Subject: Tipping transport box for compact tractors

Hello,

We sell to smallholders and groundsmen with tractors of 15 to 25 hp. They move soil, firewood and feed, and now unload by shovel. We want an open transport box that hangs on the rear three-point hitch and tips backward. We expect to sell 1,000 a year, and it has to be cheap.

It should carry 250 kg over rough tracks, hold at least 0.25 cubic metres when filled to its top edges, and weigh no more than 150 kg empty. The front axles are light, so nothing should reach more than 1.1 m behind the lower link ends. The box must cover the 1.3 m over the rear tyres and pass a 1.7 m gateway.

The hitch follows ISO 730 Category 1 for pins and yoke, but is narrow: the lower link balls are 35 mm wide and 445 mm apart between centres. The top link sits about 450 mm above them. The link ends lift to 800 mm.

The driver should tip it without leaving the seat, with one gloved hand and at most 200 N, with a full, even load and even if nobody has greased it. The floor must reach at least 45 degrees and the load must leave by its own weight, whether the back is fitted or left at home. People will tip at any hitch height, and the box should stand that. It must also come back level and be held again without anyone getting off.

The back should open or come off without tools. With it off, customers will reverse the box into loose sand or snow. It lives outdoors and is often set down loaded.

Our maker is a farm-implement welding shop. There is no money for press dies, and final assembly is done with hand tools.

Regards,
Purchasing, farm equipment

## Design

**What the hitch and the hand must bear**

The full box weighs about 383 kg: 250 kg of load and 133 kg of steel, of which some 110 kg is the tipping body. An even load has its centre about 430 mm behind the hitch pins. With the body, that makes 1.54 kN m, so the top link pulls 1.54 / 0.448 = 3.44 kN. A bump can double this. Set down badly, the box may put its whole 3.8 kN on its rear edge.

**Wide and shallow**

The body is 1,500 mm wide and 680 mm deep. The walls are 450 mm high at the front and slope down at 15 degrees, so the tailgate stays low. The room inside is 1,416 by 640 mm with a mean height of about 364 mm, or 0.33 cubic metres. A deeper box would carry its load farther from the tractor.

Panels are 3 mm S235. They come to about 79 kg, so 4 mm would add 26 kg and break the mass limit. Rims 42 mm deep, with 15 mm returns, give the thin sheet its stiffness.

**A hinge that lets the load do the work**

A hinge at the rear edge is the obvious choice, but the driver would then have to lift about 1.2 kN m. That means a hydraulic ram, which a cheap box cannot pay for.

I put the hinge under the floor instead, 220 mm behind the front. An even load has its centre at 323 mm, and a full one that follows the sloping walls at 298 mm. Both lie behind the hinge, so the body tips once it is released.

Two arms of 15 by 60 mm S355 reach back from the frame. Each ends in a bush between two floor ribs, with a 20 mm pin through all three. At rest each arm carries about 2.0 kN at 300 mm from the cross tube: 600 N m / 9,000 mm³ = 67 MPa.

**A latch one hand can draw under load**

The body must be held against about 380 N m. The catch on the front wall is 0.43 m from the hinge, so the force there is about 0.88 kN. An 18 mm C45 bolt takes it crosswise. The bolt points within about 7 degrees of the hinge, so the load hardly pushes along it.

Friction is the difficulty. The contacts at the tip and both guides add up to about 2.0 kN. Dry, at a friction of 0.45 and with 100 N of spring, the bolt needs about 1.0 kN. A handle directly on the bolt is therefore out.

A lever turns a slotted lifter under a collar on the bolt. The hand works at 291 mm from the shaft and the collar's near rim at 49 mm, a leverage of 5.9. The hand pulls about 170 N, plus what friction on the collar and in the lever's shaft adds. A turn of 19 degrees draws the bolt 20 mm, against 11.5 mm engaged.

**Returning to level from the ground**

The driver lowers the hitch and the ground turns the body back. The rear lip hangs 20 mm below frame and skirts, so it lands first and the body closes before the frame is down. A 26 degree ramp on the catch pushes the bolt back until it drops into a 24 mm hole. The extra 6 mm allows for paint and a frame that is not quite true. Pads on the arms stop the floor at level.

**Stopping the fall**

The body has to stop somewhere past 45 degrees. A damper would stop it gently, but adds cost and seals to a box that lives outdoors. I use a bought grade 70 chain from the mast to the front wall, taut at 52 degrees. An M12 class 10.9 bolt anchors it, with a bush close on each side of the first link to keep the bolt from bending. Alone it stops the body too hard, so the check asks for a damper as well.

**A frame for a narrow hitch**

Each lower link sits in a pocket 48 mm wide, between a bent 6 mm strap and a flat 10 mm plate. The ball centres come 444 mm apart, with 13 mm of side play. Two mast bars of 8 by 45 mm form the top yoke, 52 mm inside and 68 outside.

Alone, the mast would see 3.44 kN × 0.36 m / 5,400 mm³ = 230 MPa just above the cross plate between the pockets, before any bump. Two diagonal bars of 10 by 45 mm share that bending and bring the plain section to about 100 MPa. The frame's main pieces are S355; its bushes, bolt guides and lever bracket are S235.

**The open end: gate and lip**

The tailgate has four 14 mm rods that lie in open forks, each closed by a linch pin. With the lower two pins out it swings from the top; with all four out it is drawn off rearward. No tools are needed.

The lip is a folded wedge of 5 mm S355 with seven plates under it. It takes sand in reverse and the landing of the box. Four of its six bolts sit where the rear skirt is backed, between each pair of floor ribs and at the welded corners; the other two are midway between.

**Made without dies**

At 1,000 a year, laser and press brake make the panels. They ask for one bend radius of 3 mm, relief at the corners and holes clear of the bends. Heavy S355 plate is bent to larger radii. Bars and tubes are sawn, and pins are turned. The hitch-pin holes are drilled through both cheeks after welding, so distortion cannot put them out of line.

A body welded in one piece would save 26 bolts, but fill the coating oven with air. I weld and powder coat flat panels and bolt them together with M8. Chain, shackle, linch pins, collar and fasteners are bought. Final assembly takes spanners, pliers, a hammer and a rivet tool.

**Order of assembly**

1. Weld the frame, then lifter and lever to their shaft. Weld each panel with its ribs, then coat everything.
2. Push on the grip, then fit collar, spring, locking bolt and roll pin, and the hitch pins.
3. Lay the floor on the arms and pin it.
4. Hold the locking bolt back and bolt on the front wall, then sides and lip.
5. Hang the gate, then fit shackle, chain and anchor bolt. Grease the latch and tip once.

**Check against the brief**

- Load, 250 kg: met at rest, **missed** on rough tracks. I estimate 240 MPa at the weld toes of mast and braces with 300 kg, against a yield of 355 MPa, which leaves little for bumps; a 2 g bump may leave a slight set there. Mast bars and braces must be 60 mm deep, not 45, on pocket plates and a cross tube as deep, which takes that bump from 480 to 480 × (45 / 60)² = 270 MPa, and then be worked out for fatigue and tested. Over so tall a tube the slack chain must lie higher, where its last link can catch on the lug as the body tips. The chain's lie, and the room to draw the lower linch pins, are to be worked out with it.
- Volume: met, 0.33 cubic metres (at least 0.25) filled along the sloping walls. With a level surface at the gate's top it is 0.24.
- Mass: met as drawn, about 133 kg of the 150 allowed. The changes asked for below must fit in the other 17 kg; their mass is to be worked out.
- Reach behind the link ends: met, 930 mm to the lip's edge (at most 1,100).
- Width: met. The body is 1,500 mm, against 1,300 over the tyres, and about 1,560 over the hooked ends of the gate's rods, against a gateway of 1,700.
- Hitch: met, with 444 mm between ball centres and 448 mm up to the top pin. The pins are 21.9 and 18.95 mm, and the yoke is 52 mm inside (at least 44.5) and 68 outside (at most 69).
- Release at 200 N: met greased (about 70 N). Dry, friction in the lever and on the collar brings the 170 N close to 200 N, so that is to be tested. **Missed when rusted**: at a friction of 0.63 it takes at least 230 N. Bolt and lever shaft must be stainless, in bushes that need no grease, so that the latch also closes; test both with the catch rusted. The lifter must then be bolted to its shaft, not welded, so that the bushes go in after coating. The bushes, and a bolted joint that bears the hand's 200 N × 0.291 m = 58 N m, are to be worked out. Reach from the seat is to be tested.
- Tip angle: met, 52 degrees on the chain. To reach 45 degrees the lower pins must be about 570 mm up, or be raised that far once the lip has landed.
- Load leaves by itself: met with the gate on, once its two lower pins are out: at 52 degrees all slides whose friction is below tan 52° = 1.28. Sticky soil, and firewood that may jam under the gate, are to be tested. The driver must get off to pull those pins, so emptying from the seat is **missed** with the gate on. A catch that opens as the body tips, or by hand to take the gate off, and shuts again at level, must replace those pins; its form is to be worked out. **Also missed in one case**: a part load heaped against the front wall may stay, most easily with the gate off, and must be raked back. Can the buyer live with that? A hinge farther forward would load the latch more.
- Tipping at any height: **missed**. The tipped lip hangs 615 mm below the lower pins. Above that height the chain stops the fall, with an estimated 27 kN even when empty, and the mast starts to yield at 15 to 18 kN. A damper must slow the full box's fall and keep the chain well below 15 kN; its size and place are to be worked out. Until then, drivers must tip with the pins at most 500 mm above ground or heap, which leaves 115 mm for a dip where the lip lands, and raise them only afterwards.
- Return without getting off: to be tested on firm ground with a greased latch. At 52 degrees the lip is 332 mm behind the hinge and 506 below it, so it jams at a ground friction of 332 / 506 = 0.66, or less under the body's weight. Then, as on soft soil, the driver creeps forward while lowering. A rusted latch may not close.
- Set down loaded: to be tested, at 3.8 kN on the lip. A full body that falls onto it while tipping can hit harder; that blow is to be worked out with the damper.
- Back off without tools: met.
- Sand and snow in reverse: to be tested. The lip is 1,500 mm wide, so it clears the tyres' track.
- Life outdoors: **missed** by the latch, which must be stainless as said above; the rest is to be tested. The steel is powder coated or zinc-coated, and the lower rims drain.
- Cost: not costed; the maker must price it for 1,000 a year. There are no dies and no hydraulics, apart from the damper.

Four changes are not in the model below yet: the deeper mast, the stainless latch in its bushes, the gate's catch and the damper. All hold up its release: mast, latch and damper for safety, the gate's catch for the brief.

design.py (build123d, millimetres) builds the pieces and their assembly, and ends with product, the parts list, where each made piece names the folder of its shop programs. Its other words: bodies: what moves as one, the first standing still; joins: how the copies of a body hold; joints: a tree, each at 0 in the pose drawn; after: joints that move first; holds_by: the pair that keeps a setting, or hand, or load; stops: copies that meet at the end of a range; loops: pins that close a linkage; followers: pushed along until they touch; springs: their two ends; order: each copy with the way it comes from, and how far; show: about six seconds of the product at work; stands: false if it is held, hung or bolted down; mounted: what a wall, door or bench holds; comes_out: pulls right out; slack: loose by nature, but captive; limp: a chain's hinge; in_place: wound, tied or threaded where it sits; carries: the load of its use; yearly: how many are made in a year; spec: the ratings, loads, sizes and flows of such a product; aside: pushed off its place meanwhile. Part 1 of 2:

FILE: design.py
"""Tipping transport box for a Category 1 three-point hitch. The tractor is toward -y."""
from math import acos, atan2, cos, degrees, dist, radians, sin, sqrt, tan

from build123d import *


# Stock, and sheet-metal practice
T, LIGHT, HEAVY, THICK = 3, 6, 8, 10  # panels (also their bend radius), and three weights of plate
CATCH_R, SHIELD_R, LIP_R, STRAP_R, LEVER_R = 12, 6, 10, 14, 18  # inside bend radii; S355 wants more than S235
BEND = 2 * T  # outside radius of a panel's bend
RELIEF = 1.5  # past the bend zone, where two bends meet
CORNER = BEND + RELIEF
GAP = 0.5  # between flanges that meet, which the maker welds shut and dresses
FIT = 1  # a piece that is welded in between two faces is so much shorter than its room

# Body
BASE_Z = 20  # frame and skirts hang so far above the lip's edge: it lands first, and the body latches before the frame is down
WIDTH, DEPTH, SKIRT, WALL_H = 1500, 680, 70, 450
FLOOR_Z = BASE_Z + SKIRT
RIM, HEM = 42, 15  # the rim of every panel, and its return
SIDE_X, SIDE_L, SIDE_SLOPE, SIDE_RIB_Y = WIDTH / 2 - RIM, DEPTH - T, 15, 260
STRIP_X, STRIP_W = SIDE_X + T, RIM - 2 * T - FIT
DRAIN = 8  # holes and cut corners that let water out of the lower rims
STIFFENER, STIFFENER_WALL, STIFFENER_Z = 35, 2, (183, 434)
GUSSET_L, GUSSET_FRONT = 96, 48
FOOT_W, FOOT_L = 2 * (SIDE_X - 6), 44  # the front wall's foot
LABEL_W, LABEL_H, LABEL_T, LABEL_X, LABEL_Z, RIVET_PITCH, RIVET_HOLE = 150, 74, 1, -608, 267, 138, 3.2
LIP_T, LIP_REACH, LIP_SLOPE, LIP_LAND = 5, 143, 35, 1
LIP_PEAK = LIP_LAND + LIP_REACH * tan(radians(LIP_SLOPE))  # where its outer faces would meet
LIP_LEG_Z = BASE_Z + 2  # lower edge of the lip's bolted leg
LIP_RIB_X = [(T - WIDTH) / 2, *(260 * (i - 2) for i in range(5)), (WIDTH - T) / 2]  # its end plates, and five more under it, clear of its nuts

# M8 panel bolts
M8_HOLE = 9
SIDE_BOLTS = [(s * 730, 50 + 185 * i) for s in (-1, 1) for i in range(4)]
WALL_BOLT_X, WALL_BOLT_Z = 725, [141 + 116 * i for i in range(4)]
FOOT_BOLTS = [(330 * (i - 1.5), 26) for i in range(4)]

# Tailgate
GATE_W, GATE_Z, GATE_H = 2 * SIDE_X - 4, FLOOR_Z + 6, 260
GATE_RIB_H = 80
ROD_D, ROD_R, ROD_ANGLE, ROD_START, ROD_BEND, ROD_HOOK = 14, 21, 75, GATE_W / 2 - STIFFENER, 745, 28
ROD_Y, ROD_Z = DEPTH + 8, (120, 325)
GATE_Y = ROD_Y - ROD_D / 2 - STIFFENER - T  # its smooth face; the rods lie on its posts
FORK_X, FORK_GAP, EAR_W, EAR_HOLE = 734, 18, 24, 22

# Hitch frame: Category 1 pins, but narrower and a little lower than the 683 span and 460 mast that ISO 730 recommends
FRAME_Y, FRAME_X, TUBE = -130, 252, 50
TUBE_TOP = BASE_Z + TUBE
TUBE_WALL = 5
BAR_W = 45  # mast plates, pocket plates, braces and lever bracket
HITCH_Y = FRAME_Y + BAR_W / 2
POCKET_X, STRAP_W, STRAP_H, STRAP_SLOPE, STRAP_TAPER = 188, 80, 222, 15, 36
MAST_IN, MAST_TOP, MAST_CHAMFER = 52, 634, 12  # ISO 730 yoke: 44.5 inside at least, 69 outside at most
MAST_X = MAST_IN / 2 + HEAVY
LOWER_Z, LOWER_D, LOWER_HOLE, LOWER_L = 160, 21.9, 22.5, 90  # ISO 730 Category 1 lower hitch point
TOP_Z, TOP_D, TOP_HOLE, TOP_L = 608, 18.95, 19.5, 97  # ISO 730 Category 1 upper hitch point
HEAD_D, HEAD_H, LINCH_HOLE, LINCH_END = 32, 10, 12, 17  # ISO 730 cross holes, for DIN 11023 linch pins
PIN_CROWN, PIN_TIP = 1.5, 2  # chamfers
SHIELD_Z, SHIELD_Y, SHIELD_DROP, APRON, APRON_ANGLE = 246, -158, 61, 24, 25
BRACE_ANGLE = 28
BRACE_L = (POCKET_X - MAST_X) / sin(radians(BRACE_ANGLE)) - THICK / tan(radians(BRACE_ANGLE))  # to the top of its inner face
BRACE_MITRE = 60  # as steep as a saw cuts
POCKET_TOP = BASE_Z + STRAP_H + (FRAME_X - POCKET_X - THICK) * tan(radians(STRAP_SLOPE)) - LIGHT / cos(radians(STRAP_SLOPE))
VENT_D = 6  # vents the cross tube

# Pivot
ARM_T, ARM_H, SLOT_W, TIP = 15, 60, 24, 52
ARM_X = FRAME_X - LIGHT - ARM_T / 2
PIVOT_Y, PIVOT_Z = 220, BASE_Z + ARM_H / 2  # ahead of the centre of a full load, even one that slopes up to the front wall
PIVOT_D, PIVOT_HOLE, PIVOT_L, SPLIT_HOLE, SPLIT_END = 20, 20.5, 55, 5, 12
BOSS_D, BOSS_L, BOSS_HOLE, BOSS_CHAMFER = 31.8, 22, 32, 1
PAD_Y, RIB_Z = (20, 80), BASE_Z + 4  # the arm's pad, which stops the floor as it closes, and the ribs' lower edge

# Most of the lip's M8 bolts pull where the rear skirt is held: between each pair of floor ribs, whose ends are welded to it, and at its welded corners
LIP_BOLT_X, LIP_BOLT_Z = [s * x for s in (-1, 1) for x in (ARM_X, 485, 730)], 42

# Latch. Its places (a, h) are from the lever's shaft: a square across the locking bolt, h up it.
SHAFT_Y, SHAFT_Z, SHAFT_D, SHAFT_HOLE, SLANT, PULL = -154, 376, 16, 16.5, 35, 19
LATCH = Location((0, SHAFT_Y, SHAFT_Z), (SLANT, 0, 0))
BRACKET_TOP, BRACKET_LEG = 396, 52
LEVER_W, LEVER_TAIL, LEVER_L, CRANK_Z, CRANK = 28, 23, 350, (50, 90), 8
LEVER_X = -MAST_X - 1
SHAFT_END, SHAFT_LAND = 2, 4  # it stands out of the bracket, and out of the lever for the weld
SHAFT_L = SHAFT_END + MAST_X - LEVER_X + HEAVY + SHAFT_LAND
LIFTER_W, LIFTER_A = 50, (-15, 105)
LIFTER_H = SHAFT_D / 2 + HEAVY  # its upper face
LIFTER_DIP = 12  # until the bolt is out of the catch, the lifter bears on the collar's near rim: a leverage of 6
BOLT_D, BOLT_L, BOLT_A, BOLT_TOP, BOLT_HOLE, BOLT_CROWN, BOLT_TIP = 18, 160, 65, 96, 18.5, 1, 2
GUIDE_L, GUIDE_END, UPPER_GUIDE_H = 60, 20, 80
LOWER_GUIDE_H = -43  # its underside
CATCH_ROOT = (-HEAVY * sin(radians(SLANT)), STIFFENER_Z[1] - STIFFENER / 2)  # the catch pulls straight on the corner of wall and stiffener
CATCH_H = (CATCH_ROOT[1] - SHAFT_Z) * cos(radians(SLANT)) - (CATCH_ROOT[0] - SHAFT_Y) * sin(radians(SLANT))  # its upper face
LIFTER_SLOT_W, LIFTER_SLOT_L, LIFTER_SLOT_A = 22, 28, 66
STOP_D, STOP_A = 12, (40, 95)  # the lifter's stops, at rest and pulled
COLLAR_D, COLLAR_W, ROLL_D, ROLL_L = 32, 14, 5, 28  # DIN 705 B collar and its roll pin, between lifter and spring
COLLAR_H = (LIFTER_H - (BOLT_A - COLLAR_D / 2) * sin(radians(LIFTER_DIP))) / cos(radians(LIFTER_DIP))  # its underside
ROLL_H, SPRING_H = COLLAR_H + COLLAR_W / 2, COLLAR_H + COLLAR_W
SPRING_D, SPRING_WIRE, SPRING_COILS, SPRING_FREE, SPRING_L = 25, 2.5, 9, 76, UPPER_GUIDE_H - SPRING_H  # 60 N latched, 140 N drawn
STROKE = (LIFTER_H + (BOLT_A + COLLAR_D / 2) * sin(radians(PULL - LIFTER_DIP))) / cos(radians(PULL - LIFTER_DIP)) - COLLAR_H
CATCH_W, CATCH_NOSE, RAMP_L, RAMP_ANGLE = 40, 17, 95, 26  # the bolt lands on the ramp's straight, and slides up it even when dry
CATCH_HOLE = 24  # the bolt finds it though frame and body stand 3 apart
GRIP_Z, GRIP_L, GRIP_W, GRIP_T, GRIP_RIBS, GRIP_PITCH, GRIP_BAND = 597, 140, 38, 20, 23, 4, 17
GRIP_DEPTH, GRIP_SQUEEZE = SHAFT_Z + LEVER_L - GRIP_Z, 0.8  # its socket, tight on the lever
BARBS, BARB_PITCH, BARB_L, BARB_DEPTH = 3, 25, 8, 1.5  # on the lever's edges, inside the grip

# Stop chain, grade 70 transport chain of 5/16 in. Chain, shackle and anchor bear the snatch of a free tip: 27 kN with the body empty.
CHAIN_D, CHAIN_P, CHAIN_W, CHAIN_N = 8.7, 33, 30.5, 7
ANCHOR_Z, ANCHOR_D, ANCHOR_HOLE, ANCHOR_L = 220, 12, 12.5, 90  # its M12 bolt through the mast
ANCHOR_BOSS_D, ANCHOR_BOSS_L = 25, 20  # they bear the bolt close beside the first link
LUG_T, LUG_R, LUG_HOLE = 15, 17.5, 12
LUG_Y, LUG_Z = -45, STIFFENER_Z[0] - STIFFENER / 2 - LUG_R
SHACKLE_D, SHACKLE_PIN, SHACKLE_IN, SHACKLE_L = 10, 11, 17, 42  # grade 8 D-shackle of 3/8 in
SHACKLE_X = SHACKLE_IN / 2 + SHACKLE_D + 0.2
CHAIN_SLACK = (-65, -125, -130, -88, -55, 25)  # slopes of the first six links as it lies; the last one and the shackle sag


def toward(point, length, angle):
    """The point that lies so far away, at that angle from the first axis."""
    return point[0] + length * cos(radians(angle)), point[1] + length * sin(radians(angle))


def heading(a, b):
    return degrees(atan2(b[1] - a[1], b[0] - a[0]))


def latch(a, h):
    """A place of the latch as (y, z)."""
    return toward(toward((SHAFT_Y, SHAFT_Z), a, SLANT), h, SLANT + 90)


def polygon(*points):
    """A face through these corners, whichever way they run."""
    face = Face(Wire.make_polygon(points))
    return face if face.normal_at().Z > 0 else -face


def folded(*points, t=T, r=T):
    """Section of a folded sheet. The points run along one face, and the metal lies on their left."""
    near = [Vector(p) for p in points]
    lefts = [Vector(0, 0, 1).cross(b - a).normalized() for a, b in zip(near, near[1:])]
    corners = list(zip(lefts[:1] + lefts, lefts + lefts[-1:]))
    far = [p + (m + n) * t / (1 + m.dot(n)) for p, (m, n) in zip(near, corners)]
    with BuildSketch() as section:
        add(polygon(*near, *far[::-1]))
        for p, q, (m, n) in list(zip(near, far, corners))[1:-1]:
            for corner, radius in zip((p, q) if m.cross(n).Z > 0 else (q, p), (r + t, r)):
                fillet(section.vertices().sort_by_distance(corner)[0], radius)
    return section.sketch


# ---------------------------------------------------------------- body

def make_floor():
    x = WIDTH / 2
    with BuildPart() as floor:
        with BuildSketch(Plane.XZ.offset(-CORNER)):  # deck and side skirts
            add(folded((x, BASE_Z), (x, FLOOR_Z), (-x, FLOOR_Z), (-x, BASE_Z)))
        extrude(amount=2 * CORNER - DEPTH)
        with BuildSketch(Plane.YZ):  # front and rear skirts
            add(folded((DEPTH, BASE_Z), (DEPTH, FLOOR_Z), (0, FLOOR_Z), (0, BASE_Z)))
        extrude(amount=x - CORNER, both=True)
        with BuildSketch(Plane.XY.offset(BASE_Z)):  # the skirts run on into the corners
            with Locations((0, DEPTH / 2)):
                with GridLocations(0, DEPTH - T, 1, 2):
                    Rectangle(WIDTH, T)
                with GridLocations(WIDTH - T, 0, 2, 1):
                    Rectangle(T, DEPTH - 2 * (T + GAP))
        extrude(amount=SKIRT - BEND)
        with Locations((-ARM_X, 0, FLOOR_Z / 2), (ARM_X, 0, FLOOR_Z / 2)):  # slots for the arms
            Box(SLOT_W, 2 * CORNER, FLOOR_Z, mode=Mode.SUBTRACT)
        with Locations(*[(*p, FLOOR_Z) for p in SIDE_BOLTS + FOOT_BOLTS]):
            Hole(M8_HOLE / 2, T)
        with Locations(*[Location((bx, DEPTH, LIP_BOLT_Z), (-90, 0, 0)) for bx in LIP_BOLT_X]):
            Hole(M8_HOLE / 2, T)
    return floor.part


def make_floor_rib():
    front, rear = T + FIT / 2, DEPTH - T - FIT / 2
    with BuildPart() as rib:
        with BuildSketch(Plane.YZ) as outline:
            add(polygon((front, RIB_Z), (rear, RIB_Z), (rear, FLOOR_Z - T), (front, FLOOR_Z - T)))
            chamfer(outline.vertices().group_by(Axis.Y)[-1], BEND)
            with Locations((PIVOT_Y, PIVOT_Z)):
                Circle(PIVOT_HOLE / 2, mode=Mode.SUBTRACT)
        extrude(amount=LIGHT / 2, both=True)
    return rib.part


def make_front_wall():
    """Its smooth face lies on y = 0, and its rims point to -y."""
    x = WIDTH / 2
    with BuildPart() as wall:
        with BuildSketch():  # end rims
            add(folded((x - HEM, -RIM), (x, -RIM), (x, 0), (-x, 0), (-x, -RIM), (HEM - x, -RIM)))
        extrude(amount=WALL_H - CORNER)
        with BuildSketch(Plane.YZ):  # top rim
            add(folded((0, 0), (0, WALL_H), (-RIM, WALL_H), (-RIM, WALL_H - HEM)))
        extrude(amount=x - CORNER, both=True)
        with BuildSketch(Plane.XZ.offset(BEND)):  # the rims run on into the corners
            with Locations((0, WALL_H - T / 2)):
                Rectangle(WIDTH, T)
            with GridLocations(WIDTH - T, 0, 2, 1):
                Rectangle(T, WALL_H - T - GAP, align=(Align.CENTER, Align.MIN))
        extrude(amount=RIM - 2 * BEND)
        with BuildSketch(Plane.XZ.offset(RIM - T)):  # mitres of the returns
            for s in (-1, 1):
                with Locations((s * (x - CORNER), WALL_H - CORNER)):
                    Rectangle(2 * sqrt(2) * (HEM - CORNER + GAP), GAP, rotation=45 * s)
            with Locations((0, WALL_H - HEM - GAP / 2)):
                Rectangle(WIDTH - 2 * HEM, GAP)
        extrude(amount=T, mode=Mode.SUBTRACT)
        with Locations((-x, 0, WALL_H), (x, 0, WALL_H)):  # long reliefs, so that the punch passes between the end returns
            Box(2 * (HEM + RELIEF), 2 * BEND, 2 * CORNER, mode=Mode.SUBTRACT)
        Box(FOOT_W + 2 * T, 2 * T, 2 * CORNER, mode=Mode.SUBTRACT)  # reliefs beside the foot
        with BuildSketch(Plane.YZ):
            add(folded((-T, HEM), (-T, 0), (FOOT_L - T, 0)))
        extrude(amount=FOOT_W / 2, both=True)
        with Locations(*[(x, y - T, T) for x, y in FOOT_BOLTS]):
            Hole(M8_HOLE / 2, T)
        with BuildSketch(Plane.XZ):
            with Locations(*[(s * WALL_BOLT_X, z - FLOOR_Z) for s in (-1, 1) for z in WALL_BOLT_Z]):
                Circle(M8_HOLE / 2)
            with Locations((LABEL_X, LABEL_Z - FLOOR_Z)), GridLocations(RIVET_PITCH, 0, 2, 1):
                Circle(RIVET_HOLE / 2)
        extrude(amount=T, mode=Mode.SUBTRACT)
    return wall.part


def square_tube(size, wall, length):
    with BuildPart() as tube:
        with BuildSketch(Plane.YZ):
            RectangleRounded(size, size, 1.5 * wall)
            RectangleRounded(size - 2 * wall, size - 2 * wall, 0.5 * wall, mode=Mode.SUBTRACT)
        extrude(amount=length / 2, both=True)
    return tube.part


def make_stiffener():
    return square_tube(STIFFENER, STIFFENER_WALL, WIDTH - 2 * BEND)


def make_gusset():
    with BuildPart() as gusset:
        with BuildSketch() as outline:
            add(polygon((0, 0), (GUSSET_L, 0), (GUSSET_FRONT, -STRIP_W), (0, -STRIP_W)))
            chamfer(outline.vertices().group_by(Axis.X)[0], T)
        extrude(amount=T / 2, both=True)
    return gusset.part


def catch_line():
    """The catch's outer face: from under the upper stiffener square across the locking bolt, a ramp that pushes the bolt back, and a stay."""
    y = -STIFFENER - HEAVY
    nose = latch(BOLT_A - CATCH_NOSE, CATCH_H)
    return CATCH_ROOT, nose, toward(nose, -RAMP_L, SLANT + RAMP_ANGLE), (y, STIFFENER_Z[0] + STIFFENER), (y, STIFFENER_Z[0] - STIFFENER / 2)


def make_catch():
    with BuildPart() as catch:
        with BuildSketch(Plane.YZ):
            add(folded(*catch_line(), t=HEAVY, r=CATCH_R))
        extrude(amount=CATCH_W / 2, both=True)
        with Locations(LATCH * Pos(0, BOLT_A, CATCH_H)):
            Hole(CATCH_HOLE / 2, 2 * HEAVY)
    return catch.part


def make_chain_lug():
    """It hangs from the front wall, under the lower stiffener and the catch's end."""
    with BuildPart() as lug:
        with BuildSketch(Plane.YZ):
            Rectangle(-LUG_Y, 2 * LUG_R, align=(Align.MIN, Align.CENTER))
            Circle(LUG_R)
            Circle(LUG_HOLE / 2, mode=Mode.SUBTRACT)
        extrude(amount=LUG_T / 2, both=True)
    return lug.part


def make_rating_plate():
    with BuildPart() as plate:
        with BuildSketch():
            RectangleRounded(LABEL_W, LABEL_H, 2)
            with GridLocations(RIVET_PITCH, 0, 2, 1):
                Circle(RIVET_HOLE / 2, mode=Mode.SUBTRACT)
        extrude(amount=LABEL_T)
    return plate.part


def make_right_side():
    slope = radians(SIDE_SLOPE)
    front = WALL_H - BEND / cos(slope)  # where the top rim's bend begins
    rim = folded((0, HEM), (0, 0), (RIM, 0), (RIM, HEM))
    top = Plane((0, BEND * sin(slope), front + BEND * cos(slope)), x_dir=(1, 0, 0), z_dir=(0, cos(slope), -sin(slope)))
    with BuildPart() as side:
        with BuildSketch(Plane.YZ):
            add(polygon((0, BEND), (SIDE_L, BEND), (SIDE_L, front - SIDE_L * tan(slope)), (0, front)))
        extrude(amount=T)
        with BuildSketch(Plane.XZ):
            add(rim)
        extrude(amount=-SIDE_L)
        with BuildSketch(top):
            add(rim)
        extrude(amount=SIDE_L / cos(slope))
        split(bisect_by=Plane.XZ, keep=Keep.BOTTOM)
        with Locations(*[(x - SIDE_X, y - T, T) for x, y in SIDE_BOLTS if x > 0]):
            Hole(M8_HOLE / 2, T)
    return side.part


def make_left_side():
    return mirror(make_right_side(), Plane.YZ)


def side_strip(y, holes=()):
    """An upright strip that fits between a side's rims, y behind its front edge."""
    height = WALL_H - T - T / cos(radians(SIDE_SLOPE)) - (y + T) * tan(radians(SIDE_SLOPE)) - FIT
    with BuildPart() as strip:
        with BuildSketch(Plane.XZ) as outline:
            Rectangle(STRIP_W, height, align=(Align.MIN, Align.MIN))
            drain, *corners = outline.vertices().sort_by_distance((STRIP_W, 0))
            chamfer(corners, T)
            chamfer(outline.vertices().sort_by_distance(drain)[0], DRAIN)
            for z in holes:
                with Locations((WALL_BOLT_X - STRIP_X, z - FLOOR_Z - T)):
                    Circle(M8_HOLE / 2, mode=Mode.SUBTRACT)
        extrude(amount=T / 2, both=True)
    return strip.part


def make_front_strip():
    return side_strip(0, WALL_BOLT_Z)


def make_side_rib():
    return side_strip(SIDE_RIB_Y)


def make_rear_strip():
    return side_strip(SIDE_L - T)


def make_fork_ear():
    with BuildPart() as ear:
        with BuildSketch():
            Circle(EAR_W / 2)
            Rectangle(EAR_W, EAR_HOLE, align=(Align.CENTER, Align.MAX))
            Circle(LINCH_HOLE / 2, mode=Mode.SUBTRACT)
        extrude(amount=LIGHT)
    return ear.part


def make_scraper_lip():
    with BuildPart() as lip:
        with BuildSketch(Plane.YZ):
            add(folded((LIP_REACH, LIP_LAND), (0, LIP_PEAK), (0, LIP_LEG_Z), t=LIP_T, r=LIP_R))
        extrude(amount=WIDTH / 2, both=True)
        split(bisect_by=Plane.XY)  # the edge is bevelled flat to the ground
        with Locations(*[Location((x, LIP_T, LIP_BOLT_Z), (-90, 0, 0)) for x in LIP_BOLT_X]):
            Hole(M8_HOLE / 2, LIP_T)
    return lip.part


def make_lip_end():
    slope = radians(LIP_SLOPE)
    top = LIP_PEAK - LIP_T / cos(slope) - LIP_T * tan(slope)
    with BuildPart() as end:
        with BuildSketch(Plane.YZ) as outline:
            add(polygon((LIP_T, LIP_LEG_Z), (LIP_T + (top - T) / tan(slope), T), (LIP_T, top)))
            fillet(outline.vertices().sort_by(Axis.Y)[-1], LIP_R + 1)
            fillet(outline.vertices().sort_by(Axis.X)[-1], 1)
        extrude(amount=T / 2, both=True)
    return end.part


def make_tailgate():
    with BuildPart() as gate:
        with BuildSketch(Plane.YZ):
            add(folded((RIM, GATE_H - HEM), (RIM, GATE_H), (0, GATE_H), (0, 0), (RIM, 0), (RIM, HEM)))
        extrude(amount=GATE_W / 2, both=True)
        with Locations((0, RIM / 2, T)), GridLocations(GATE_W - STIFFENER, 0, 2, 1):  # under the posts
            Hole(DRAIN / 2, T)
    return gate.part


def make_gate_post():
    return square_tube(STIFFENER, STIFFENER_WALL, GATE_H - 2 * BEND)


def make_gate_rib():
    z = GATE_H / 2 - HEM - 1
    with BuildPart() as rib:
        with BuildSketch(Plane.YZ) as outline:
            add(polygon((0, -z), (RIM / 2, -z), (GATE_RIB_H, 0), (RIM / 2, z), (0, z)))
            fillet(outline.vertices().sort_by(Axis.X)[-1], 20)
        extrude(amount=LIGHT / 2, both=True)
    return rib.part


def make_gate_rod():
    with BuildPart() as rod:
        with BuildLine() as path:
            straight = Line((0, 0), (ROD_BEND - ROD_START, 0))
            bend = JernArc(straight @ 1, straight % 1, ROD_R, -ROD_ANGLE)
            Line(bend @ 1, bend @ 1 + (bend % 1) * ROD_HOOK)
        with BuildSketch(Plane.YZ):
            Circle(ROD_D / 2)
        sweep(path=path.line)
        chamfer(rod.faces().filter_by(GeomType.PLANE).edges(), 1)
    return rod.part

# ---------------------------------------------------------------- hitch frame

def make_cross_tube():
    with BuildPart() as tube:
        add(square_tube(TUBE, TUBE_WALL, 2 * (FRAME_X - LIGHT)))
        with Locations((0, 0, -TUBE / 2)):
            Cylinder(VENT_D / 2, 3 * TUBE_WALL, mode=Mode.SUBTRACT)
    return tube.part


def make_right_strap():
    leg = (FRAME_X - POCKET_X) / cos(radians(STRAP_SLOPE))
    end = toward((0, STRAP_H), leg, 180 - STRAP_SLOPE)
    with BuildPart() as strap:
        with BuildSketch(Plane.XZ):
            add(folded((0, 0), (0, STRAP_H), end, t=LIGHT, r=STRAP_R))
        extrude(amount=-STRAP_W)
        with BuildSketch(Location((end[0], 0, end[1]), (0, STRAP_SLOPE, 0))):  # the top leg narrows to the pocket plate
            add(polygon((0, BAR_W), (STRAP_TAPER, STRAP_W), (0, STRAP_W)))
        extrude(amount=-LIGHT, mode=Mode.SUBTRACT)
        with Locations(Location((0, BAR_W / 2, LOWER_Z - BASE_Z), (0, 90, 0))):
            Hole(LOWER_HOLE / 2, LIGHT)
    return strap.part

def make_left_strap():
    return mirror(make_right_strap(), Plane.YZ)


def make_pocket_plate():
    with BuildPart() as plate:
        with BuildSketch(Plane.YZ):
            Rectangle(BAR_W, POCKET_TOP - TUBE_TOP, align=(Align.CENTER, Align.MIN))
            with Locations((0, LOWER_Z - TUBE_TOP)):
                Circle(LOWER_HOLE / 2, mode=Mode.SUBTRACT)
        extrude(amount=THICK / 2, both=True)
    return plate.part


def make_mast_plate():
    with BuildPart() as plate:
        with BuildSketch(Plane.YZ) as outline:
            Rectangle(BAR_W, MAST_TOP - TUBE_TOP, align=(Align.CENTER, Align.MIN))
            chamfer(outline.vertices().group_by(Axis.Y)[-1], MAST_CHAMFER)
            with Locations((0, TOP_Z - TUBE_TOP)):
                Circle(TOP_HOLE / 2, mode=Mode.SUBTRACT)
            with Locations((0, ANCHOR_Z - TUBE_TOP)):
                Circle(ANCHOR_HOLE / 2, mode=Mode.SUBTRACT)
        extrude(amount=HEAVY / 2, both=True)
    return plate.part


def make_shield():
    knee = (SHIELD_Y, SHIELD_Z - SHIELD_DROP)
    with BuildPart() as shield:
        with BuildSketch(Plane.YZ):
            add(folded((FRAME_Y + BAR_W, SHIELD_Z), (SHIELD_Y, SHIELD_Z), knee, toward(knee, APRON, -90 - APRON_ANGLE), r=SHIELD_R))
        extrude(amount=POCKET_X, both=True)
        with Locations((0, HITCH_Y, SHIELD_Z)):  # notch for the mast
            Box(2 * MAST_X + FIT, BAR_W, 3 * T, mode=Mode.SUBTRACT)
    return shield.part


def make_brace():
    """Its outer face lies on x = 0, from its foot at z = 0."""
    with BuildPart() as brace:
        with BuildSketch(Plane.XZ):
            add(polygon((0, 0), (0, BRACE_L + THICK * tan(radians(BRACE_MITRE))), (-THICK, BRACE_L), (-THICK, THICK * tan(radians(BRACE_ANGLE)))))
        extrude(amount=BAR_W / 2, both=True)
    return brace.part


def make_arm():
    start, rise = FRAME_Y + TUBE, SKIRT - T - ARM_H
    with BuildPart() as arm:
        with BuildSketch(Plane.YZ):
            add(polygon((start, 0), (PIVOT_Y, 0), (PIVOT_Y, ARM_H), (PAD_Y[1] + 2 * rise, ARM_H), (PAD_Y[1], ARM_H + rise),
                        (PAD_Y[0], ARM_H + rise), (PAD_Y[0] - rise, ARM_H), (start, ARM_H)))
            with Locations((PIVOT_Y, ARM_H / 2)):
                Circle(ARM_H / 2)
                Circle(BOSS_HOLE / 2, mode=Mode.SUBTRACT)
        extrude(amount=ARM_T / 2, both=True)
    return arm.part


def ring(outside, bore, length):
    with BuildPart() as part:
        with BuildSketch():
            Circle(outside / 2)
            Circle(bore / 2, mode=Mode.SUBTRACT)
        extrude(amount=length)
    return part.part


def bar(d, length):
    with BuildPart() as part:
        Cylinder(d / 2, length, align=(Align.CENTER, Align.CENTER, Align.MIN))
    return part.part


def make_arm_boss():
    with BuildPart() as boss:
        add(ring(BOSS_D, PIVOT_HOLE, BOSS_L))
        chamfer(boss.edges().filter_by(GeomType.CIRCLE).sort_by(SortBy.RADIUS)[-2:], BOSS_CHAMFER)
    return boss.part


def make_anchor_boss():
    return ring(ANCHOR_BOSS_D, ANCHOR_HOLE, ANCHOR_BOSS_L)


def headed_pin(d, length, hole, end):
    """The head stands on z = 0; the cross hole runs along x, `end` from the tip."""
    with BuildPart() as pin:
        Cylinder(HEAD_D / 2, HEAD_H, align=(Align.CENTER, Align.CENTER, Align.MIN))
        Cylinder(d / 2, length, align=(Align.CENTER, Align.CENTER, Align.MAX))
        chamfer(pin.edges().sort_by(Axis.Z)[-1], PIN_CROWN)
        chamfer(pin.edges().sort_by(Axis.Z)[0], PIN_TIP)
        with Locations(Location((0, 0, end - length), (0, 90, 0))):
            Hole(hole / 2)
    return pin.part


def make_lower_pin():
    return headed_pin(LOWER_D, LOWER_L, LINCH_HOLE, LINCH_END)


def make_top_pin():
    return headed_pin(TOP_D, TOP_L, LINCH_HOLE, LINCH_END)


def make_pivot_pin():
    return headed_pin(PIVOT_D, PIVOT_L, SPLIT_HOLE, SPLIT_END)


# ---------------------------------------------------------------- latch

def make_bolt_guide():
    with BuildPart() as guide:
        with BuildSketch():
            with Locations((0, GUIDE_L / 2 - GUIDE_END)):
                Rectangle(MAST_IN, GUIDE_L)
            Circle(BOLT_HOLE / 2, mode=Mode.SUBTRACT)
        extrude(amount=HEAVY)
    return guide.part


def make_lever_bracket():
    r = (MAST_IN + HEAVY) / 2
    with BuildPart() as bracket:
        with BuildSketch(Plane.XZ):
            with Locations((0, -BRACKET_LEG)):
                Circle(r + HEAVY / 2)
                Rectangle(2 * r + HEAVY, BRACKET_LEG, align=(Align.CENTER, Align.MIN))
                Circle(r - HEAVY / 2, mode=Mode.SUBTRACT)
                Rectangle(MAST_IN, BRACKET_LEG, align=(Align.CENTER, Align.MIN), mode=Mode.SUBTRACT)
        extrude(amount=BAR_W / 2, both=True)
        with Locations(Location((0, SHAFT_Y - FRAME_Y + BAR_W / 2, SHAFT_Z - BRACKET_TOP), (0, 90, 0))):
            Hole(SHAFT_HOLE / 2)
    return bracket.part


def make_lever_stop():
    return bar(STOP_D, MAST_IN)


def make_lever_shaft():
    return bar(SHAFT_D, SHAFT_L)


def make_lever():
    with BuildPart() as lever:
        with BuildSketch(Plane.XZ):
            add(folded((0, -LEVER_TAIL), (0, CRANK_Z[0]), (-CRANK, CRANK_Z[1]), (-CRANK, LEVER_L), t=HEAVY, r=LEVER_R))
        extrude(amount=LEVER_W / 2, both=True)
        ends = lever.edges().filter_by(Axis.X).group_by(Axis.Z)
        chamfer(ends[0] + ends[-1], 7)
        with Locations(Rot(0, 90, 0)):
            Hole(SHAFT_D / 2 + 0.1)
        with BuildSketch(Plane.YZ):
            with Locations(*[(LEVER_W / 2, LEVER_L - BARB_PITCH * (i + 1)) for i in range(BARBS)]):
                add(polygon((0, 0), (-BARB_DEPTH, 0), (0, -BARB_L)))
            mirror(about=Plane.YZ)
        extrude(amount=-CRANK - HEAVY, mode=Mode.SUBTRACT)
    return lever.part


def make_lifter():
    with BuildPart() as lifter:
        with BuildSketch():
            with Locations((0, sum(LIFTER_A) / 2)):
                Rectangle(LIFTER_W, LIFTER_A[1] - LIFTER_A[0])
            with Locations((0, LIFTER_SLOT_A)):
                SlotOverall(LIFTER_SLOT_L, LIFTER_SLOT_W, rotation=90, mode=Mode.SUBTRACT)
        extrude(amount=HEAVY)
    return lifter.part


def make_locking_bolt():
    with BuildPart() as bolt:
        Cylinder(BOLT_D / 2, BOLT_L, align=(Align.CENTER, Align.CENTER, Align.MAX))
        chamfer(bolt.edges().sort_by(Axis.Z)[-1], BOLT_CROWN)
        chamfer(bolt.edges().sort_by(Axis.Z)[0], BOLT_TIP)
        with Locations(Location((0, 0, ROLL_H - BOLT_TOP), (90, 0, 0))):
            Hole(ROLL_D / 2)
    return bolt.part


def make_latch_spring():
    return ring(SPRING_D, SPRING_D - 2 * SPRING_WIRE, SPRING_L)


def make_grip():
    cap = GRIP_BAND + GRIP_RIBS * GRIP_PITCH
    with BuildPart() as grip:
        with BuildSketch():
            SlotOverall(GRIP_W + 4, GRIP_T + 6, rotation=90)
        extrude(amount=5)
        fillet(grip.edges().group_by(Axis.Z)[-1], 1.5)
        with BuildSketch():
            SlotOverall(GRIP_W - 2, GRIP_T - 2, rotation=90)
        extrude(amount=cap)
        with BuildSketch():
            SlotOverall(GRIP_W, GRIP_T, rotation=90)
        extrude(amount=GRIP_BAND - GRIP_PITCH / 2)
        with BuildSketch(*[Plane.XY.offset(GRIP_BAND + i * GRIP_PITCH) for i in range(GRIP_RIBS)]):
            SlotOverall(GRIP_W, GRIP_T, rotation=90)
        extrude(amount=GRIP_PITCH / 2)
        with BuildSketch(Plane.XY.offset(cap)):
            SlotOverall(GRIP_W, GRIP_T, rotation=90)
        extrude(amount=GRIP_L - cap, taper=2)
        chamfer(grip.edges().group_by(Axis.Z)[-1], 9, 4)
        with BuildSketch():
            Rectangle(HEAVY - GRIP_SQUEEZE, LEVER_W - GRIP_SQUEEZE)
        extrude(amount=GRIP_DEPTH, mode=Mode.SUBTRACT)
    return grip.part


# ---------------------------------------------------------------- bought parts

M8_WASHER, M12_WASHER, M20_WASHER = (16, 8.4, 1.6), (24, 13, 2.5), (37, 21, 3)  # ISO 7089: outside, bore, thickness
LINCH_D, LINCH_L, LINCH_HEAD, LINCH_TALL, LINCH_RING, LINCH_WIRE = 11, 45, 15, 11, 51, 4  # DIN 11023
SPLIT_D, SPLIT_LEGS, SPLIT_EYE, SPLIT_TALL, SPLIT_OPEN = 4.5, (32, 36), 9, 10, 60  # ISO 1234, 5 x 32: however its pin turns, it stays above the arms' lower edge
SPLIT_GRIP = PIVOT_D - 2.5  # its straight, once it is tapped home and opened


def hexagon(flats, height):
    with BuildPart() as part:
        with BuildSketch():
            RegularPolygon(flats / 2, 6, major_radius=False)
        extrude(amount=height)
        with BuildSketch(Plane.XZ):
            add(polygon((0, 0), (flats / 2, 0), (0.6 * flats, 0.075 * flats), (0.6 * flats, height - 0.075 * flats), (flats / 2, height), (0, height)))
        revolve(axis=Axis.Z, mode=Mode.INTERSECT)
    return part.part


def make_hex_bolt(d, length, flats, head):
    with BuildPart() as bolt:
        add(hexagon(flats, head))
        Cylinder(d / 2, length, align=(Align.CENTER, Align.CENTER, Align.MAX))
        chamfer(bolt.edges().sort_by(Axis.Z)[0], 0.6)
    return bolt.part


def make_locknut(d, flats, body, height):
    with BuildPart() as nut:
        add(hexagon(flats, body))
        with Locations((0, 0, body)):
            Cone(0.47 * flats, 0.4 * flats, height - body, align=(Align.CENTER, Align.CENTER, Align.MIN))
        Hole(d / 2)
    return nut.part


def make_linch_pin():
    with BuildPart() as pin:
        Cylinder(LINCH_HEAD / 2, LINCH_TALL, align=(Align.CENTER, Align.CENTER, Align.MIN))
        fillet(pin.edges().sort_by(Axis.Z)[-1], LINCH_HEAD / 4)
        Cylinder(LINCH_D / 2, LINCH_L, align=(Align.CENTER, Align.CENTER, Align.MAX))
        chamfer(pin.edges().sort_by(Axis.Z)[0], 0.6 * LINCH_D, 0.25 * LINCH_D)
        with Locations(Location((0, 0, LINCH_TALL / 2), (0, 90, 0))):
            Hole(LINCH_WIRE / 2 + 0.15)
    return pin.part


def make_linch_ring():
    r, out = (LINCH_RING - LINCH_WIRE) / 2, (LINCH_HEAD + LINCH_WIRE) / 2
    drop = sqrt(r * r - out * out) + r
    lean = 90 - degrees(acos((LINCH_D + LINCH_WIRE + 0.1) / 2 / drop))  # shut, it rests on the pin's side
    with BuildPart() as loop:
        with BuildLine(Plane.XZ) as path:
            Line((0.5, 0), (out, 0))
            ThreePointArc((out, 0), (0, -drop), (-out, 0))
            Line((-out, 0), (-0.5, 0))
            fillet([v for v in path.vertices() if abs(v.X) > 1], 1.5 * LINCH_WIRE)
        with BuildSketch(Plane.YZ.offset(0.5)):
            Circle(LINCH_WIRE / 2)
        sweep(path=path.wires()[0])
    return Location((0, 0, LINCH_TALL / 2), (lean, 0, 0)) * loop.part


def make_split_pin():
    """Its eye stands on z = 0; its legs run down through a pivot pin and are bent apart along x."""
    gap, h = 0.01 * SPLIT_D, SPLIT_TALL - SPLIT_EYE / 2
    r = (SPLIT_EYE - SPLIT_D) / 2 + gap
    neck = (h * h + gap * gap - r * r) / (2 * (r - gap))
    x, z = (neck + gap) * r / (neck + r), neck * h / (neck + r)
    with BuildPart() as pin:
        for s, length in zip((-1, 1), SPLIT_LEGS):
            with BuildSketch() as wire:
                Circle(SPLIT_D / 2)
                with Locations((s * (gap - SPLIT_D), 0)):
                    Rectangle(2 * SPLIT_D, 2 * SPLIT_D, mode=Mode.SUBTRACT)
            with BuildLine(Plane.XZ) as leg:
                Line((s * gap, 0), (s * gap, -SPLIT_GRIP))
                knee = toward((s * (gap + SPLIT_D), -SPLIT_GRIP), SPLIT_D, s * (90 + SPLIT_OPEN) + 90)
                bend = TangentArc((s * gap, -SPLIT_GRIP), knee, tangent=(0, -1))
                Line(knee, toward(knee, length - SPLIT_GRIP - bend.length, s * SPLIT_OPEN - 90))
            sweep(wire.sketch, path=leg.line)
        with BuildLine(Plane.XZ) as eye:
            last = TangentArc((-gap, 0), (-x, z), tangent=(0, 1))
            for end in (x, z), (gap, 0):
                last = TangentArc(last @ 1, end, tangent=last % 1)
        sweep(wire.sketch, path=eye.line)
    return pin.part


def make_collar():
    with BuildPart() as collar:
        Cylinder(COLLAR_D / 2, COLLAR_W)
        Hole(BOLT_D / 2 + 0.02)
        with Locations(Rot(90, 0, 0)):
            Hole(ROLL_D / 2)
    return collar.part


def make_roll_pin():
    with BuildPart() as pin:
        with Locations((0, 0, -ROLL_L / 2)):
            Cylinder(ROLL_D / 2, ROLL_L)
            chamfer(pin.edges().filter_by(GeomType.CIRCLE), 1, 0.5)
            Hole(ROLL_D / 2 - 1)
        with Locations((0, -ROLL_D / 2, -ROLL_L / 2)):
            Box(0.6, ROLL_D, ROLL_L, mode=Mode.SUBTRACT)
    return pin.part


def make_rivet():
    with BuildPart() as rivet:
        with BuildSketch(Plane.XZ):
            with BuildLine():
                Polyline((2.6, 0), (1.5, 0), (1.5, -T - LABEL_T), (2.6, -T - LABEL_T))
                RadiusArc((2.6, -T - LABEL_T), (0, -T - LABEL_T - 1.8), 2.8)
                Line((0, -T - LABEL_T - 1.8), (0, 1.8))
                RadiusArc((0, 1.8), (2.6, 0), 2.8)
            make_face()
        revolve(axis=Axis.Z)
    return rivet.part


def make_chain_link():
    r = (CHAIN_W - CHAIN_D) / 2
    with BuildPart() as link:
        with BuildSketch(mode=Mode.PRIVATE) as middle:
            SlotOverall(CHAIN_P + CHAIN_D, 2 * r, rotation=90)
        with BuildSketch(Plane.XZ):
            with Locations((r, 0)):
                Circle(CHAIN_D / 2)
        sweep(path=middle.wire())
    return link.part


def make_shackle():
    r, eye = (SHACKLE_IN + SHACKLE_D) / 2, SHACKLE_PIN
    with BuildPart() as bow:
        with BuildLine() as path:
            Line((-r, 2 - eye), (-r, r - SHACKLE_L))
            ThreePointArc((-r, r - SHACKLE_L), (0, -SHACKLE_L), (r, r - SHACKLE_L))
            Line((r, r - SHACKLE_L), (r, 2 - eye))
        with BuildSketch(Plane((-r, 2 - eye, 0), z_dir=(0, 1, 0))):
            Circle(SHACKLE_D / 2)
        sweep(path=path.line)
        with Locations(*[Location((x, 0, 0), (0, 90, 0)) for x in (-r, r)]):
            Cylinder(eye, SHACKLE_D + 0.4)
            Hole(SHACKLE_PIN / 2)
    return bow.part


def make_shackle_pin():
    with BuildPart() as pin:
        Cylinder(SHACKLE_PIN / 2, 2 * SHACKLE_X, align=(Align.CENTER, Align.CENTER, Align.MAX))
        Cylinder(7, 3, align=(Align.CENTER, Align.CENTER, Align.MIN))
        with Locations(Location((0, 0, 8), (90, 0, 0))):
            Cylinder(7, 4)
    return pin.part


# ---------------------------------------------------------------- places

SIDES = (-1, 1)
OUT = {-1: Rot(0, -90, 0), 1: Rot(0, 90, 0)}  # z points to that side
FLIP = {-1: Rot(0, 0, 180), 1: Location()}
OVER = Rot(180, 0, 0)
FORWARD = Rot(90, 0, 0)  # z points to the tractor
EAR_Z = [z - ROD_D / 2 + dz for z in ROD_Z for dz in (-LIGHT, FORK_GAP)]
PIN_Y = DEPTH + EAR_HOLE
PIN_FREE, PIN_LIFT = LINCH_L - LIGHT - (FORK_GAP - ROD_D) + 1, LINCH_L + 3  # a linch pin's lift: clear of the rod, and right out
RIB_OUT = ARM_X + SLOT_W / 2 + LIGHT
PANEL_PLACES = [Pos(*p, FLOOR_Z + T) for p in SIDE_BOLTS + FOOT_BOLTS] + [Pos(s * WALL_BOLT_X, 0, z) * FORWARD for s in SIDES for z in WALL_BOLT_Z]
LIP_PLACES = [Pos(x, DEPTH - T, LIP_BOLT_Z) * FORWARD for x in LIP_BOLT_X]
NUT_PLACES = [place * Pos(0, 0, -T - t) * OVER for places, t in ((PANEL_PLACES, T), (LIP_PLACES, LIP_T)) for place in places]
ANCHOR = {s: Pos(s * MAST_X, HITCH_Y, ANCHOR_Z) * OUT[s] for s in SIDES}
LIFTER = LATCH * Rot(-LIFTER_DIP, 0, 0)
LINCH_PLACES = ([Pos(s * FORK_X, PIN_Y, z + LIGHT) for z in EAR_Z[1::2] for s in SIDES]
                + [Location((s * (FRAME_X - LOWER_L + LINCH_END), HITCH_Y, LOWER_Z + LOWER_D / 2), (0, 0, 90 * s)) for s in SIDES]
                + [Location((MAST_X - TOP_L + LINCH_END, HITCH_Y, TOP_Z + TOP_D / 2), (0, 0, 90))])
# The links turn about the end wires of the flat ones; the first hangs on the anchor bolt, the last in the shackle.
UPRIGHT, FLAT = CHAIN_P - CHAIN_D - 0.1, CHAIN_P + CHAIN_D
FIRST, LAST = (UPRIGHT - (d - CHAIN_D) / 2 for d in (ANCHOR_D, SHACKLE_D))
PITCHES = [FLAT if n % 2 else UPRIGHT for n in range(CHAIN_N)]
KNUCKLES, LUG = [(HITCH_Y, ANCHOR_Z)], (LUG_Y, LUG_Z)
for length, angle in zip([FIRST, *PITCHES[1:]], CHAIN_SLACK):
    KNUCKLES.append(toward(KNUCKLES[-1], length, angle))
REACH = dist(KNUCKLES[-1], LUG)
SAG = degrees(acos((LAST ** 2 + REACH ** 2 - SHACKLE_L ** 2) / (2 * LAST * REACH)))
KNUCKLES.append(toward(KNUCKLES[-1], LAST, heading(KNUCKLES[-1], LUG) - SAG))
MIDDLES = [FIRST - UPRIGHT / 2, *(pitch / 2 for pitch in PITCHES[1:])]
LINKS = [Location((0, *toward(a, middle, heading(a, b))), (heading(a, b), 90 * (pitch == UPRIGHT), 0))
         for a, b, middle, pitch in zip(KNUCKLES, KNUCKLES[1:], MIDDLES, PITCHES)]
SHACKLE = Location((0, *LUG), (heading(KNUCKLES[-1], LUG), 0, 0))
STOPS = [LIFTER * Pos(0, STOP_A[0], (SHAFT_D - STOP_D) / 2), LIFTER * Rot(PULL, 0, 0) * Pos(0, STOP_A[1], LIFTER_H + STOP_D / 2)]

if __name__ == "__main__":
    floor_rib, stiffener, gusset, ear, rod, post = make_floor_rib(), make_stiffener(), make_gusset(), make_fork_ear(), make_gate_rod(), make_gate_post()
    front_strip, side_rib, rear_strip, lip_end = make_front_strip(), make_side_rib(), make_rear_strip(), make_lip_end()
    pocket_plate, mast_plate, brace, arm, boss = make_pocket_plate(), make_mast_plate(), make_brace(), make_arm(), make_arm_boss()
    guide, stop, lower_pin, pivot_pin = make_bolt_guide(), make_lever_stop(), make_lower_pin(), make_pivot_pin()
    m8_bolt, m8_nut, m8_washer = make_hex_bolt(8, 20, 13, 5.3), make_locknut(8, 13, 6.8, 9.2), ring(*M8_WASHER)
    lip_bolt, m20_washer, rivet, anchor_boss = make_hex_bolt(8, 25, 13, 5.3), ring(*M20_WASHER), make_rivet(), make_anchor_boss()
    linch_pin, linch_ring, split_pin, link = make_linch_pin(), make_linch_ring(), make_split_pin(), make_chain_link()
    assembly = Compound(children=[
        Pos(0, FRAME_Y + TUBE / 2, BASE_Z + TUBE / 2) * make_cross_tube(),  # Cross tube-1
        Pos(-FRAME_X, FRAME_Y, BASE_Z) * make_left_strap(),  # Left pocket strap-1
        Pos(FRAME_X, FRAME_Y, BASE_Z) * make_right_strap(),  # Right pocket strap-1
        *[Pos(s * (POCKET_X + THICK / 2), HITCH_Y, TUBE_TOP) * pocket_plate for s in SIDES],  # Pocket plate

        *[Pos(s * (MAST_X - HEAVY / 2), HITCH_Y, TUBE_TOP) * mast_plate for s in SIDES],  # Mast plate
        *[ANCHOR[s] * Pos(0, 0, -HEAVY) * OVER * anchor_boss for s in SIDES],  # Anchor boss
        Location() * make_shield(),  # Shield-1
        *[Pos(s * POCKET_X, HITCH_Y, SHIELD_Z) * FLIP[s] * Rot(0, -BRACE_ANGLE, 0) * brace for s in SIDES],  # Brace
        *[Pos(s * ARM_X, 0, BASE_Z) * arm for s in SIDES],  # Arm
        *[Pos(s * (ARM_X - BOSS_L / 2), PIVOT_Y, PIVOT_Z) * OUT[s] * boss for s in SIDES],  # Arm boss
        *[LATCH * Location((0, BOLT_A, h), (0, 0, turn)) * guide for h, turn in ((LOWER_GUIDE_H, 180), (UPPER_GUIDE_H, 0))],  # Bolt guide
        *[place * Pos(-MAST_IN / 2, 0) * OUT[1] * stop for place in STOPS],  # Lever stop
        Pos(0, FRAME_Y - BAR_W / 2, BRACKET_TOP) * make_lever_bracket(),  # Lever bracket-1

        Pos(MAST_X + SHAFT_END, SHAFT_Y, SHAFT_Z) * OUT[-1] * make_lever_shaft(),  # Lever shaft-1
        Pos(LEVER_X, SHAFT_Y, SHAFT_Z) * make_lever(),  # Lever-1
        LIFTER * Pos(0, 0, SHAFT_D / 2) * make_lifter(),  # Lifter-1
        Pos(LEVER_X - CRANK - HEAVY / 2, SHAFT_Y, GRIP_Z) * make_grip(),  # Grip-1
        LATCH * Pos(0, BOLT_A, BOLT_TOP) * make_locking_bolt(),  # Locking bolt-1
        LATCH * Pos(0, BOLT_A - ROLL_L / 2, ROLL_H) * FORWARD * make_roll_pin(),  # Roll pin-1
        LATCH * Pos(0, BOLT_A, ROLL_H) * make_collar(),  # Collar-1
        LATCH * Pos(0, BOLT_A, SPRING_H) * make_latch_spring(),  # Latch spring-1
        *[Pos(s * FRAME_X, HITCH_Y, LOWER_Z) * OUT[s] * lower_pin for s in SIDES],  # Lower-link pin
        Pos(MAST_X, HITCH_Y, TOP_Z) * OUT[1] * make_top_pin(),  # Top-link pin-1
        *[Pos(s * RIB_OUT, PIVOT_Y, PIVOT_Z) * OUT[s] * Rot(0, 0, 90) * pivot_pin for s in SIDES],  # Pivot pin
        *[Pos(s * (2 * ARM_X - RIB_OUT), PIVOT_Y, PIVOT_Z) * OUT[-s] * m20_washer for s in SIDES],  # Pin washer
        Pos(-MAST_X, HITCH_Y, TOP_Z) * OUT[-1] * m20_washer,  # Pin washer-3
        *[Pos(s * (RIB_OUT - PIVOT_L + SPLIT_END), PIVOT_Y, PIVOT_Z) * FORWARD * Rot(0, 0, 90) * Pos(0, 0, SPLIT_GRIP / 2) * split_pin for s in SIDES],  # Split pin
        Location() * make_floor(),  # Floor-1
        *[Pos(s * ARM_X + t * (SLOT_W + LIGHT) / 2, 0) * floor_rib for s in SIDES for t in SIDES],  # Floor rib
        Pos(0, T, FLOOR_Z) * make_front_wall(),  # Front wall-1
        *[Pos(0, -STIFFENER / 2, z) * stiffener for z in STIFFENER_Z],  # Stiffener
        *[Location((s * (WIDTH / 2 - T), 0, FLOOR_Z + 1.5 * T), (0, 90 + 90 * s, 0)) * gusset for s in SIDES],  # Gusset
        Location() * make_catch(),  # Catch-1
        Pos(0, LUG_Y, LUG_Z) * make_chain_lug(),  # Chain lug-1
        Pos(LABEL_X, 0, LABEL_Z) * FORWARD * make_rating_plate(),  # Rating plate-1
        *[Pos(LABEL_X + s * RIVET_PITCH / 2, -LABEL_T, LABEL_Z) * FORWARD * rivet for s in SIDES],  # Rivet
        Pos(-SIDE_X, T, FLOOR_Z) * make_left_side(),  # Left side-1
        Pos(SIDE_X, T, FLOOR_Z) * make_right_side(),  # Right side-1
        *[Pos(s * STRIP_X, 1.5 * T, FLOOR_Z + T) * FLIP[s] * front_strip for s in SIDES],  # Front strip
        *[Pos(s * STRIP_X, SIDE_RIB_Y + 1.5 * T, FLOOR_Z + T) * FLIP[s] * side_rib for s in SIDES],  # Side rib
        *[Pos(s * STRIP_X, DEPTH - T / 2, FLOOR_Z + T) * FLIP[s] * rear_strip for s in SIDES],  # Rear strip
        *[Pos(s * FORK_X, PIN_Y, z) * ear for s in SIDES for z in EAR_Z],  # Fork ear
        Pos(0, DEPTH) * make_scraper_lip(),  # Scraper lip-1
        *[Pos(x, DEPTH) * lip_end for x in LIP_RIB_X],  # Lip end
        Pos(0, GATE_Y, GATE_Z) * make_tailgate(),  # Tailgate-1
        *[Pos(s * (GATE_W - STIFFENER) / 2, GATE_Y + T + STIFFENER / 2, GATE_Z + GATE_H / 2) * OUT[1] * post for s in SIDES],  # Gate post
        Pos(0, GATE_Y + T, GATE_Z + GATE_H / 2) * make_gate_rib(),  # Gate rib-1
        *[Location((s * ROD_START, ROD_Y, z), (0, 90 - 90 * s, 0)) * rod for z in ROD_Z for s in SIDES],  # Gate rod
        *[place * linch_pin for place in LINCH_PLACES],  # Linch pin
        *[place * linch_ring for place in LINCH_PLACES],  # Linch pin ring
        *[place * Pos(0, 0, M8_WASHER[2]) * m8_bolt for place in PANEL_PLACES],  # Panel bolt
        *[place * Pos(0, 0, M8_WASHER[2]) * lip_bolt for place in LIP_PLACES],  # Lip bolt
        *[place * m8_washer for place in PANEL_PLACES + LIP_PLACES + NUT_PLACES],  # Panel washer
        *[place * Pos(0, 0, M8_WASHER[2]) * m8_nut for place in NUT_PLACES],  # Panel nut
        *[place * link for place in LINKS],  # Chain link
        SHACKLE * make_shackle(),  # Shackle-1
        SHACKLE * Pos(SHACKLE_X, 0) * OUT[1] * make_shackle_pin(),  # Shackle pin-1
        ANCHOR[-1] * make_hex_bolt(ANCHOR_D, ANCHOR_L, 18, 7.5),  # Anchor bolt-1
        ANCHOR[1] * ring(*M12_WASHER),  # Anchor washer-1
        ANCHOR[1] * Pos(0, 0, M12_WASHER[2]) * make_locknut(ANCHOR_D, 18, 10.8, 14.4),  # Anchor nut-1
    ])


# ---------------------------------------------------------------- product

def copies(name, *numbers):
    return [f"{name}-{n}" for n in numbers or (1,)]


def made(finish, *names, material="mild steel S235"):
    return {n: {"folder": n.lower().replace(" ", "_").replace("-", "_"), "material": material, "finish": finish} for n in names}


def bought(name, material="mild steel", **more):
    return {"bought": name, "material": material, "finish": "zinc steel", **more}


def put(names, way, travel):
    return {"put": names, "from": list(way), "travel": travel}


def weld(first, *others):
    return [[first, other, "weld"] for other in others]


SHACKLE_NAME = "D-shackle 3/8 in with screw pin, grade 8, 2000 kg, breaks at 98 kN, galvanised"
PIECES = {
    **made("#f8400c paint", "Floor", "Floor rib", "Front wall", "Stiffener", "Gusset", "Catch", "Chain lug", "Left side", "Right side",
           "Front strip", "Side rib", "Rear strip", "Fork ear", "Lip end", "Tailgate", "Gate post", "Gate rib", "Gate rod"),
    **made("#f8400c paint", "Scraper lip", material="structural steel S355"),
    **made("#35485f paint", "Cross tube", "Left pocket strap", "Right pocket strap", "Pocket plate", "Mast plate", "Shield", "Brace", "Arm",
           "Lever shaft", "Lever", "Lifter", material="structural steel S355"),
    **made("#35485f paint", "Arm boss", "Anchor boss", "Bolt guide", "Lever stop", "Lever bracket"),
    **made("zinc steel", "Lower-link pin", "Top-link pin", "Pivot pin", "Locking bolt", material="steel C45"),
    **made("zinc steel", "Latch spring", material="spring steel"),
    **made("black rubber", "Grip", material="rubber EPDM"),
    **made("black paint", "Rating plate", material="aluminium 5052-H32"),
    "Panel bolt": {"bought": "ISO4017 M8x20"}, "Panel washer": {"bought": "ISO7089 M8"}, "Panel nut": {"bought": "ISO7040 M8"},
    "Lip bolt": {"bought": "ISO4017 M8x25"}, "Pin washer": {"bought": "ISO7089 M20"},
    "Anchor bolt": bought("hexagon bolt ISO 4014 M12 x 90, class 10.9, zinc flake", "bolt steel 23MnB4", grams=95,
                          threads=[{"male": True, "d": ANCHOR_D, "pitch": 1.75, "from": [0, 0, 30 - ANCHOR_L], "to": [0, 0, -ANCHOR_L]}]),
    "Anchor washer": {"bought": "ISO7089 M12"}, "Anchor nut": {"bought": "ISO7040 M12"},
    "Collar": bought("set collar DIN 705 B 18, 18 x 32 x 14, for a 5 mm pin, zinc-plated", grams=58),
    "Roll pin": bought("slotted spring pin ISO 8752 5 x 28, heavy duty, 17.54 kN", "spring steel", grams=2.6),
    "Split pin": bought("split pin ISO 1234 5 x 32, zinc-plated", grams=5.7, set=True),
    "Linch pin": bought("linch pin 11 x 45, shaft up to 32, DIN 11023", grams=44),
    "Linch pin ring": bought("linch pin 11 x 45, shaft up to 32, DIN 11023", "spring steel", grams=15),
    "Rivet": {"bought": "RIVET 3x4"},
    "Chain link": bought("link of a grade 70 transport chain 5/16 in, 8.7 x 33, 2130 kg, breaks at 84 kN, zinc-plated", "bolt steel 23MnB4", grams=51),  # bought as one length
    "Shackle": bought(SHACKLE_NAME, "alloy steel 42CrMo4", grams=85,
                      threads=[{"male": False, "d": SHACKLE_PIN, "pitch": 1.8, "from": [-SHACKLE_IN / 2, 0, 0], "to": [-SHACKLE_X, 0, 0]}]),
    "Shackle pin": bought(SHACKLE_NAME, "alloy steel 42CrMo4", grams=35,
                          threads=[{"male": True, "d": SHACKLE_PIN, "pitch": 1.8, "from": [0, 0, -SHACKLE_X - 4], "to": [0, 0, -2 * SHACKLE_X]}]),
}

X, Y, Z = Vector(1, 0, 0), Vector(0, 1, 0), Vector(0, 0, 1)
ALONG, UP_BOLT = Vector(0, *toward((0, 0), 1, SLANT)), Vector(0, *toward((0, 0), 1, SLANT + 90))
BOLTS, PANEL_BOLTS, LIP_ENDS = len(NUT_PLACES), len(PANEL_PLACES), copies("Lip end", *range(1, len(LIP_RIB_X) + 1))
CHAIN = ["frame", *(f"link {n + 1}" for n in range(CHAIN_N)), "shackle"]
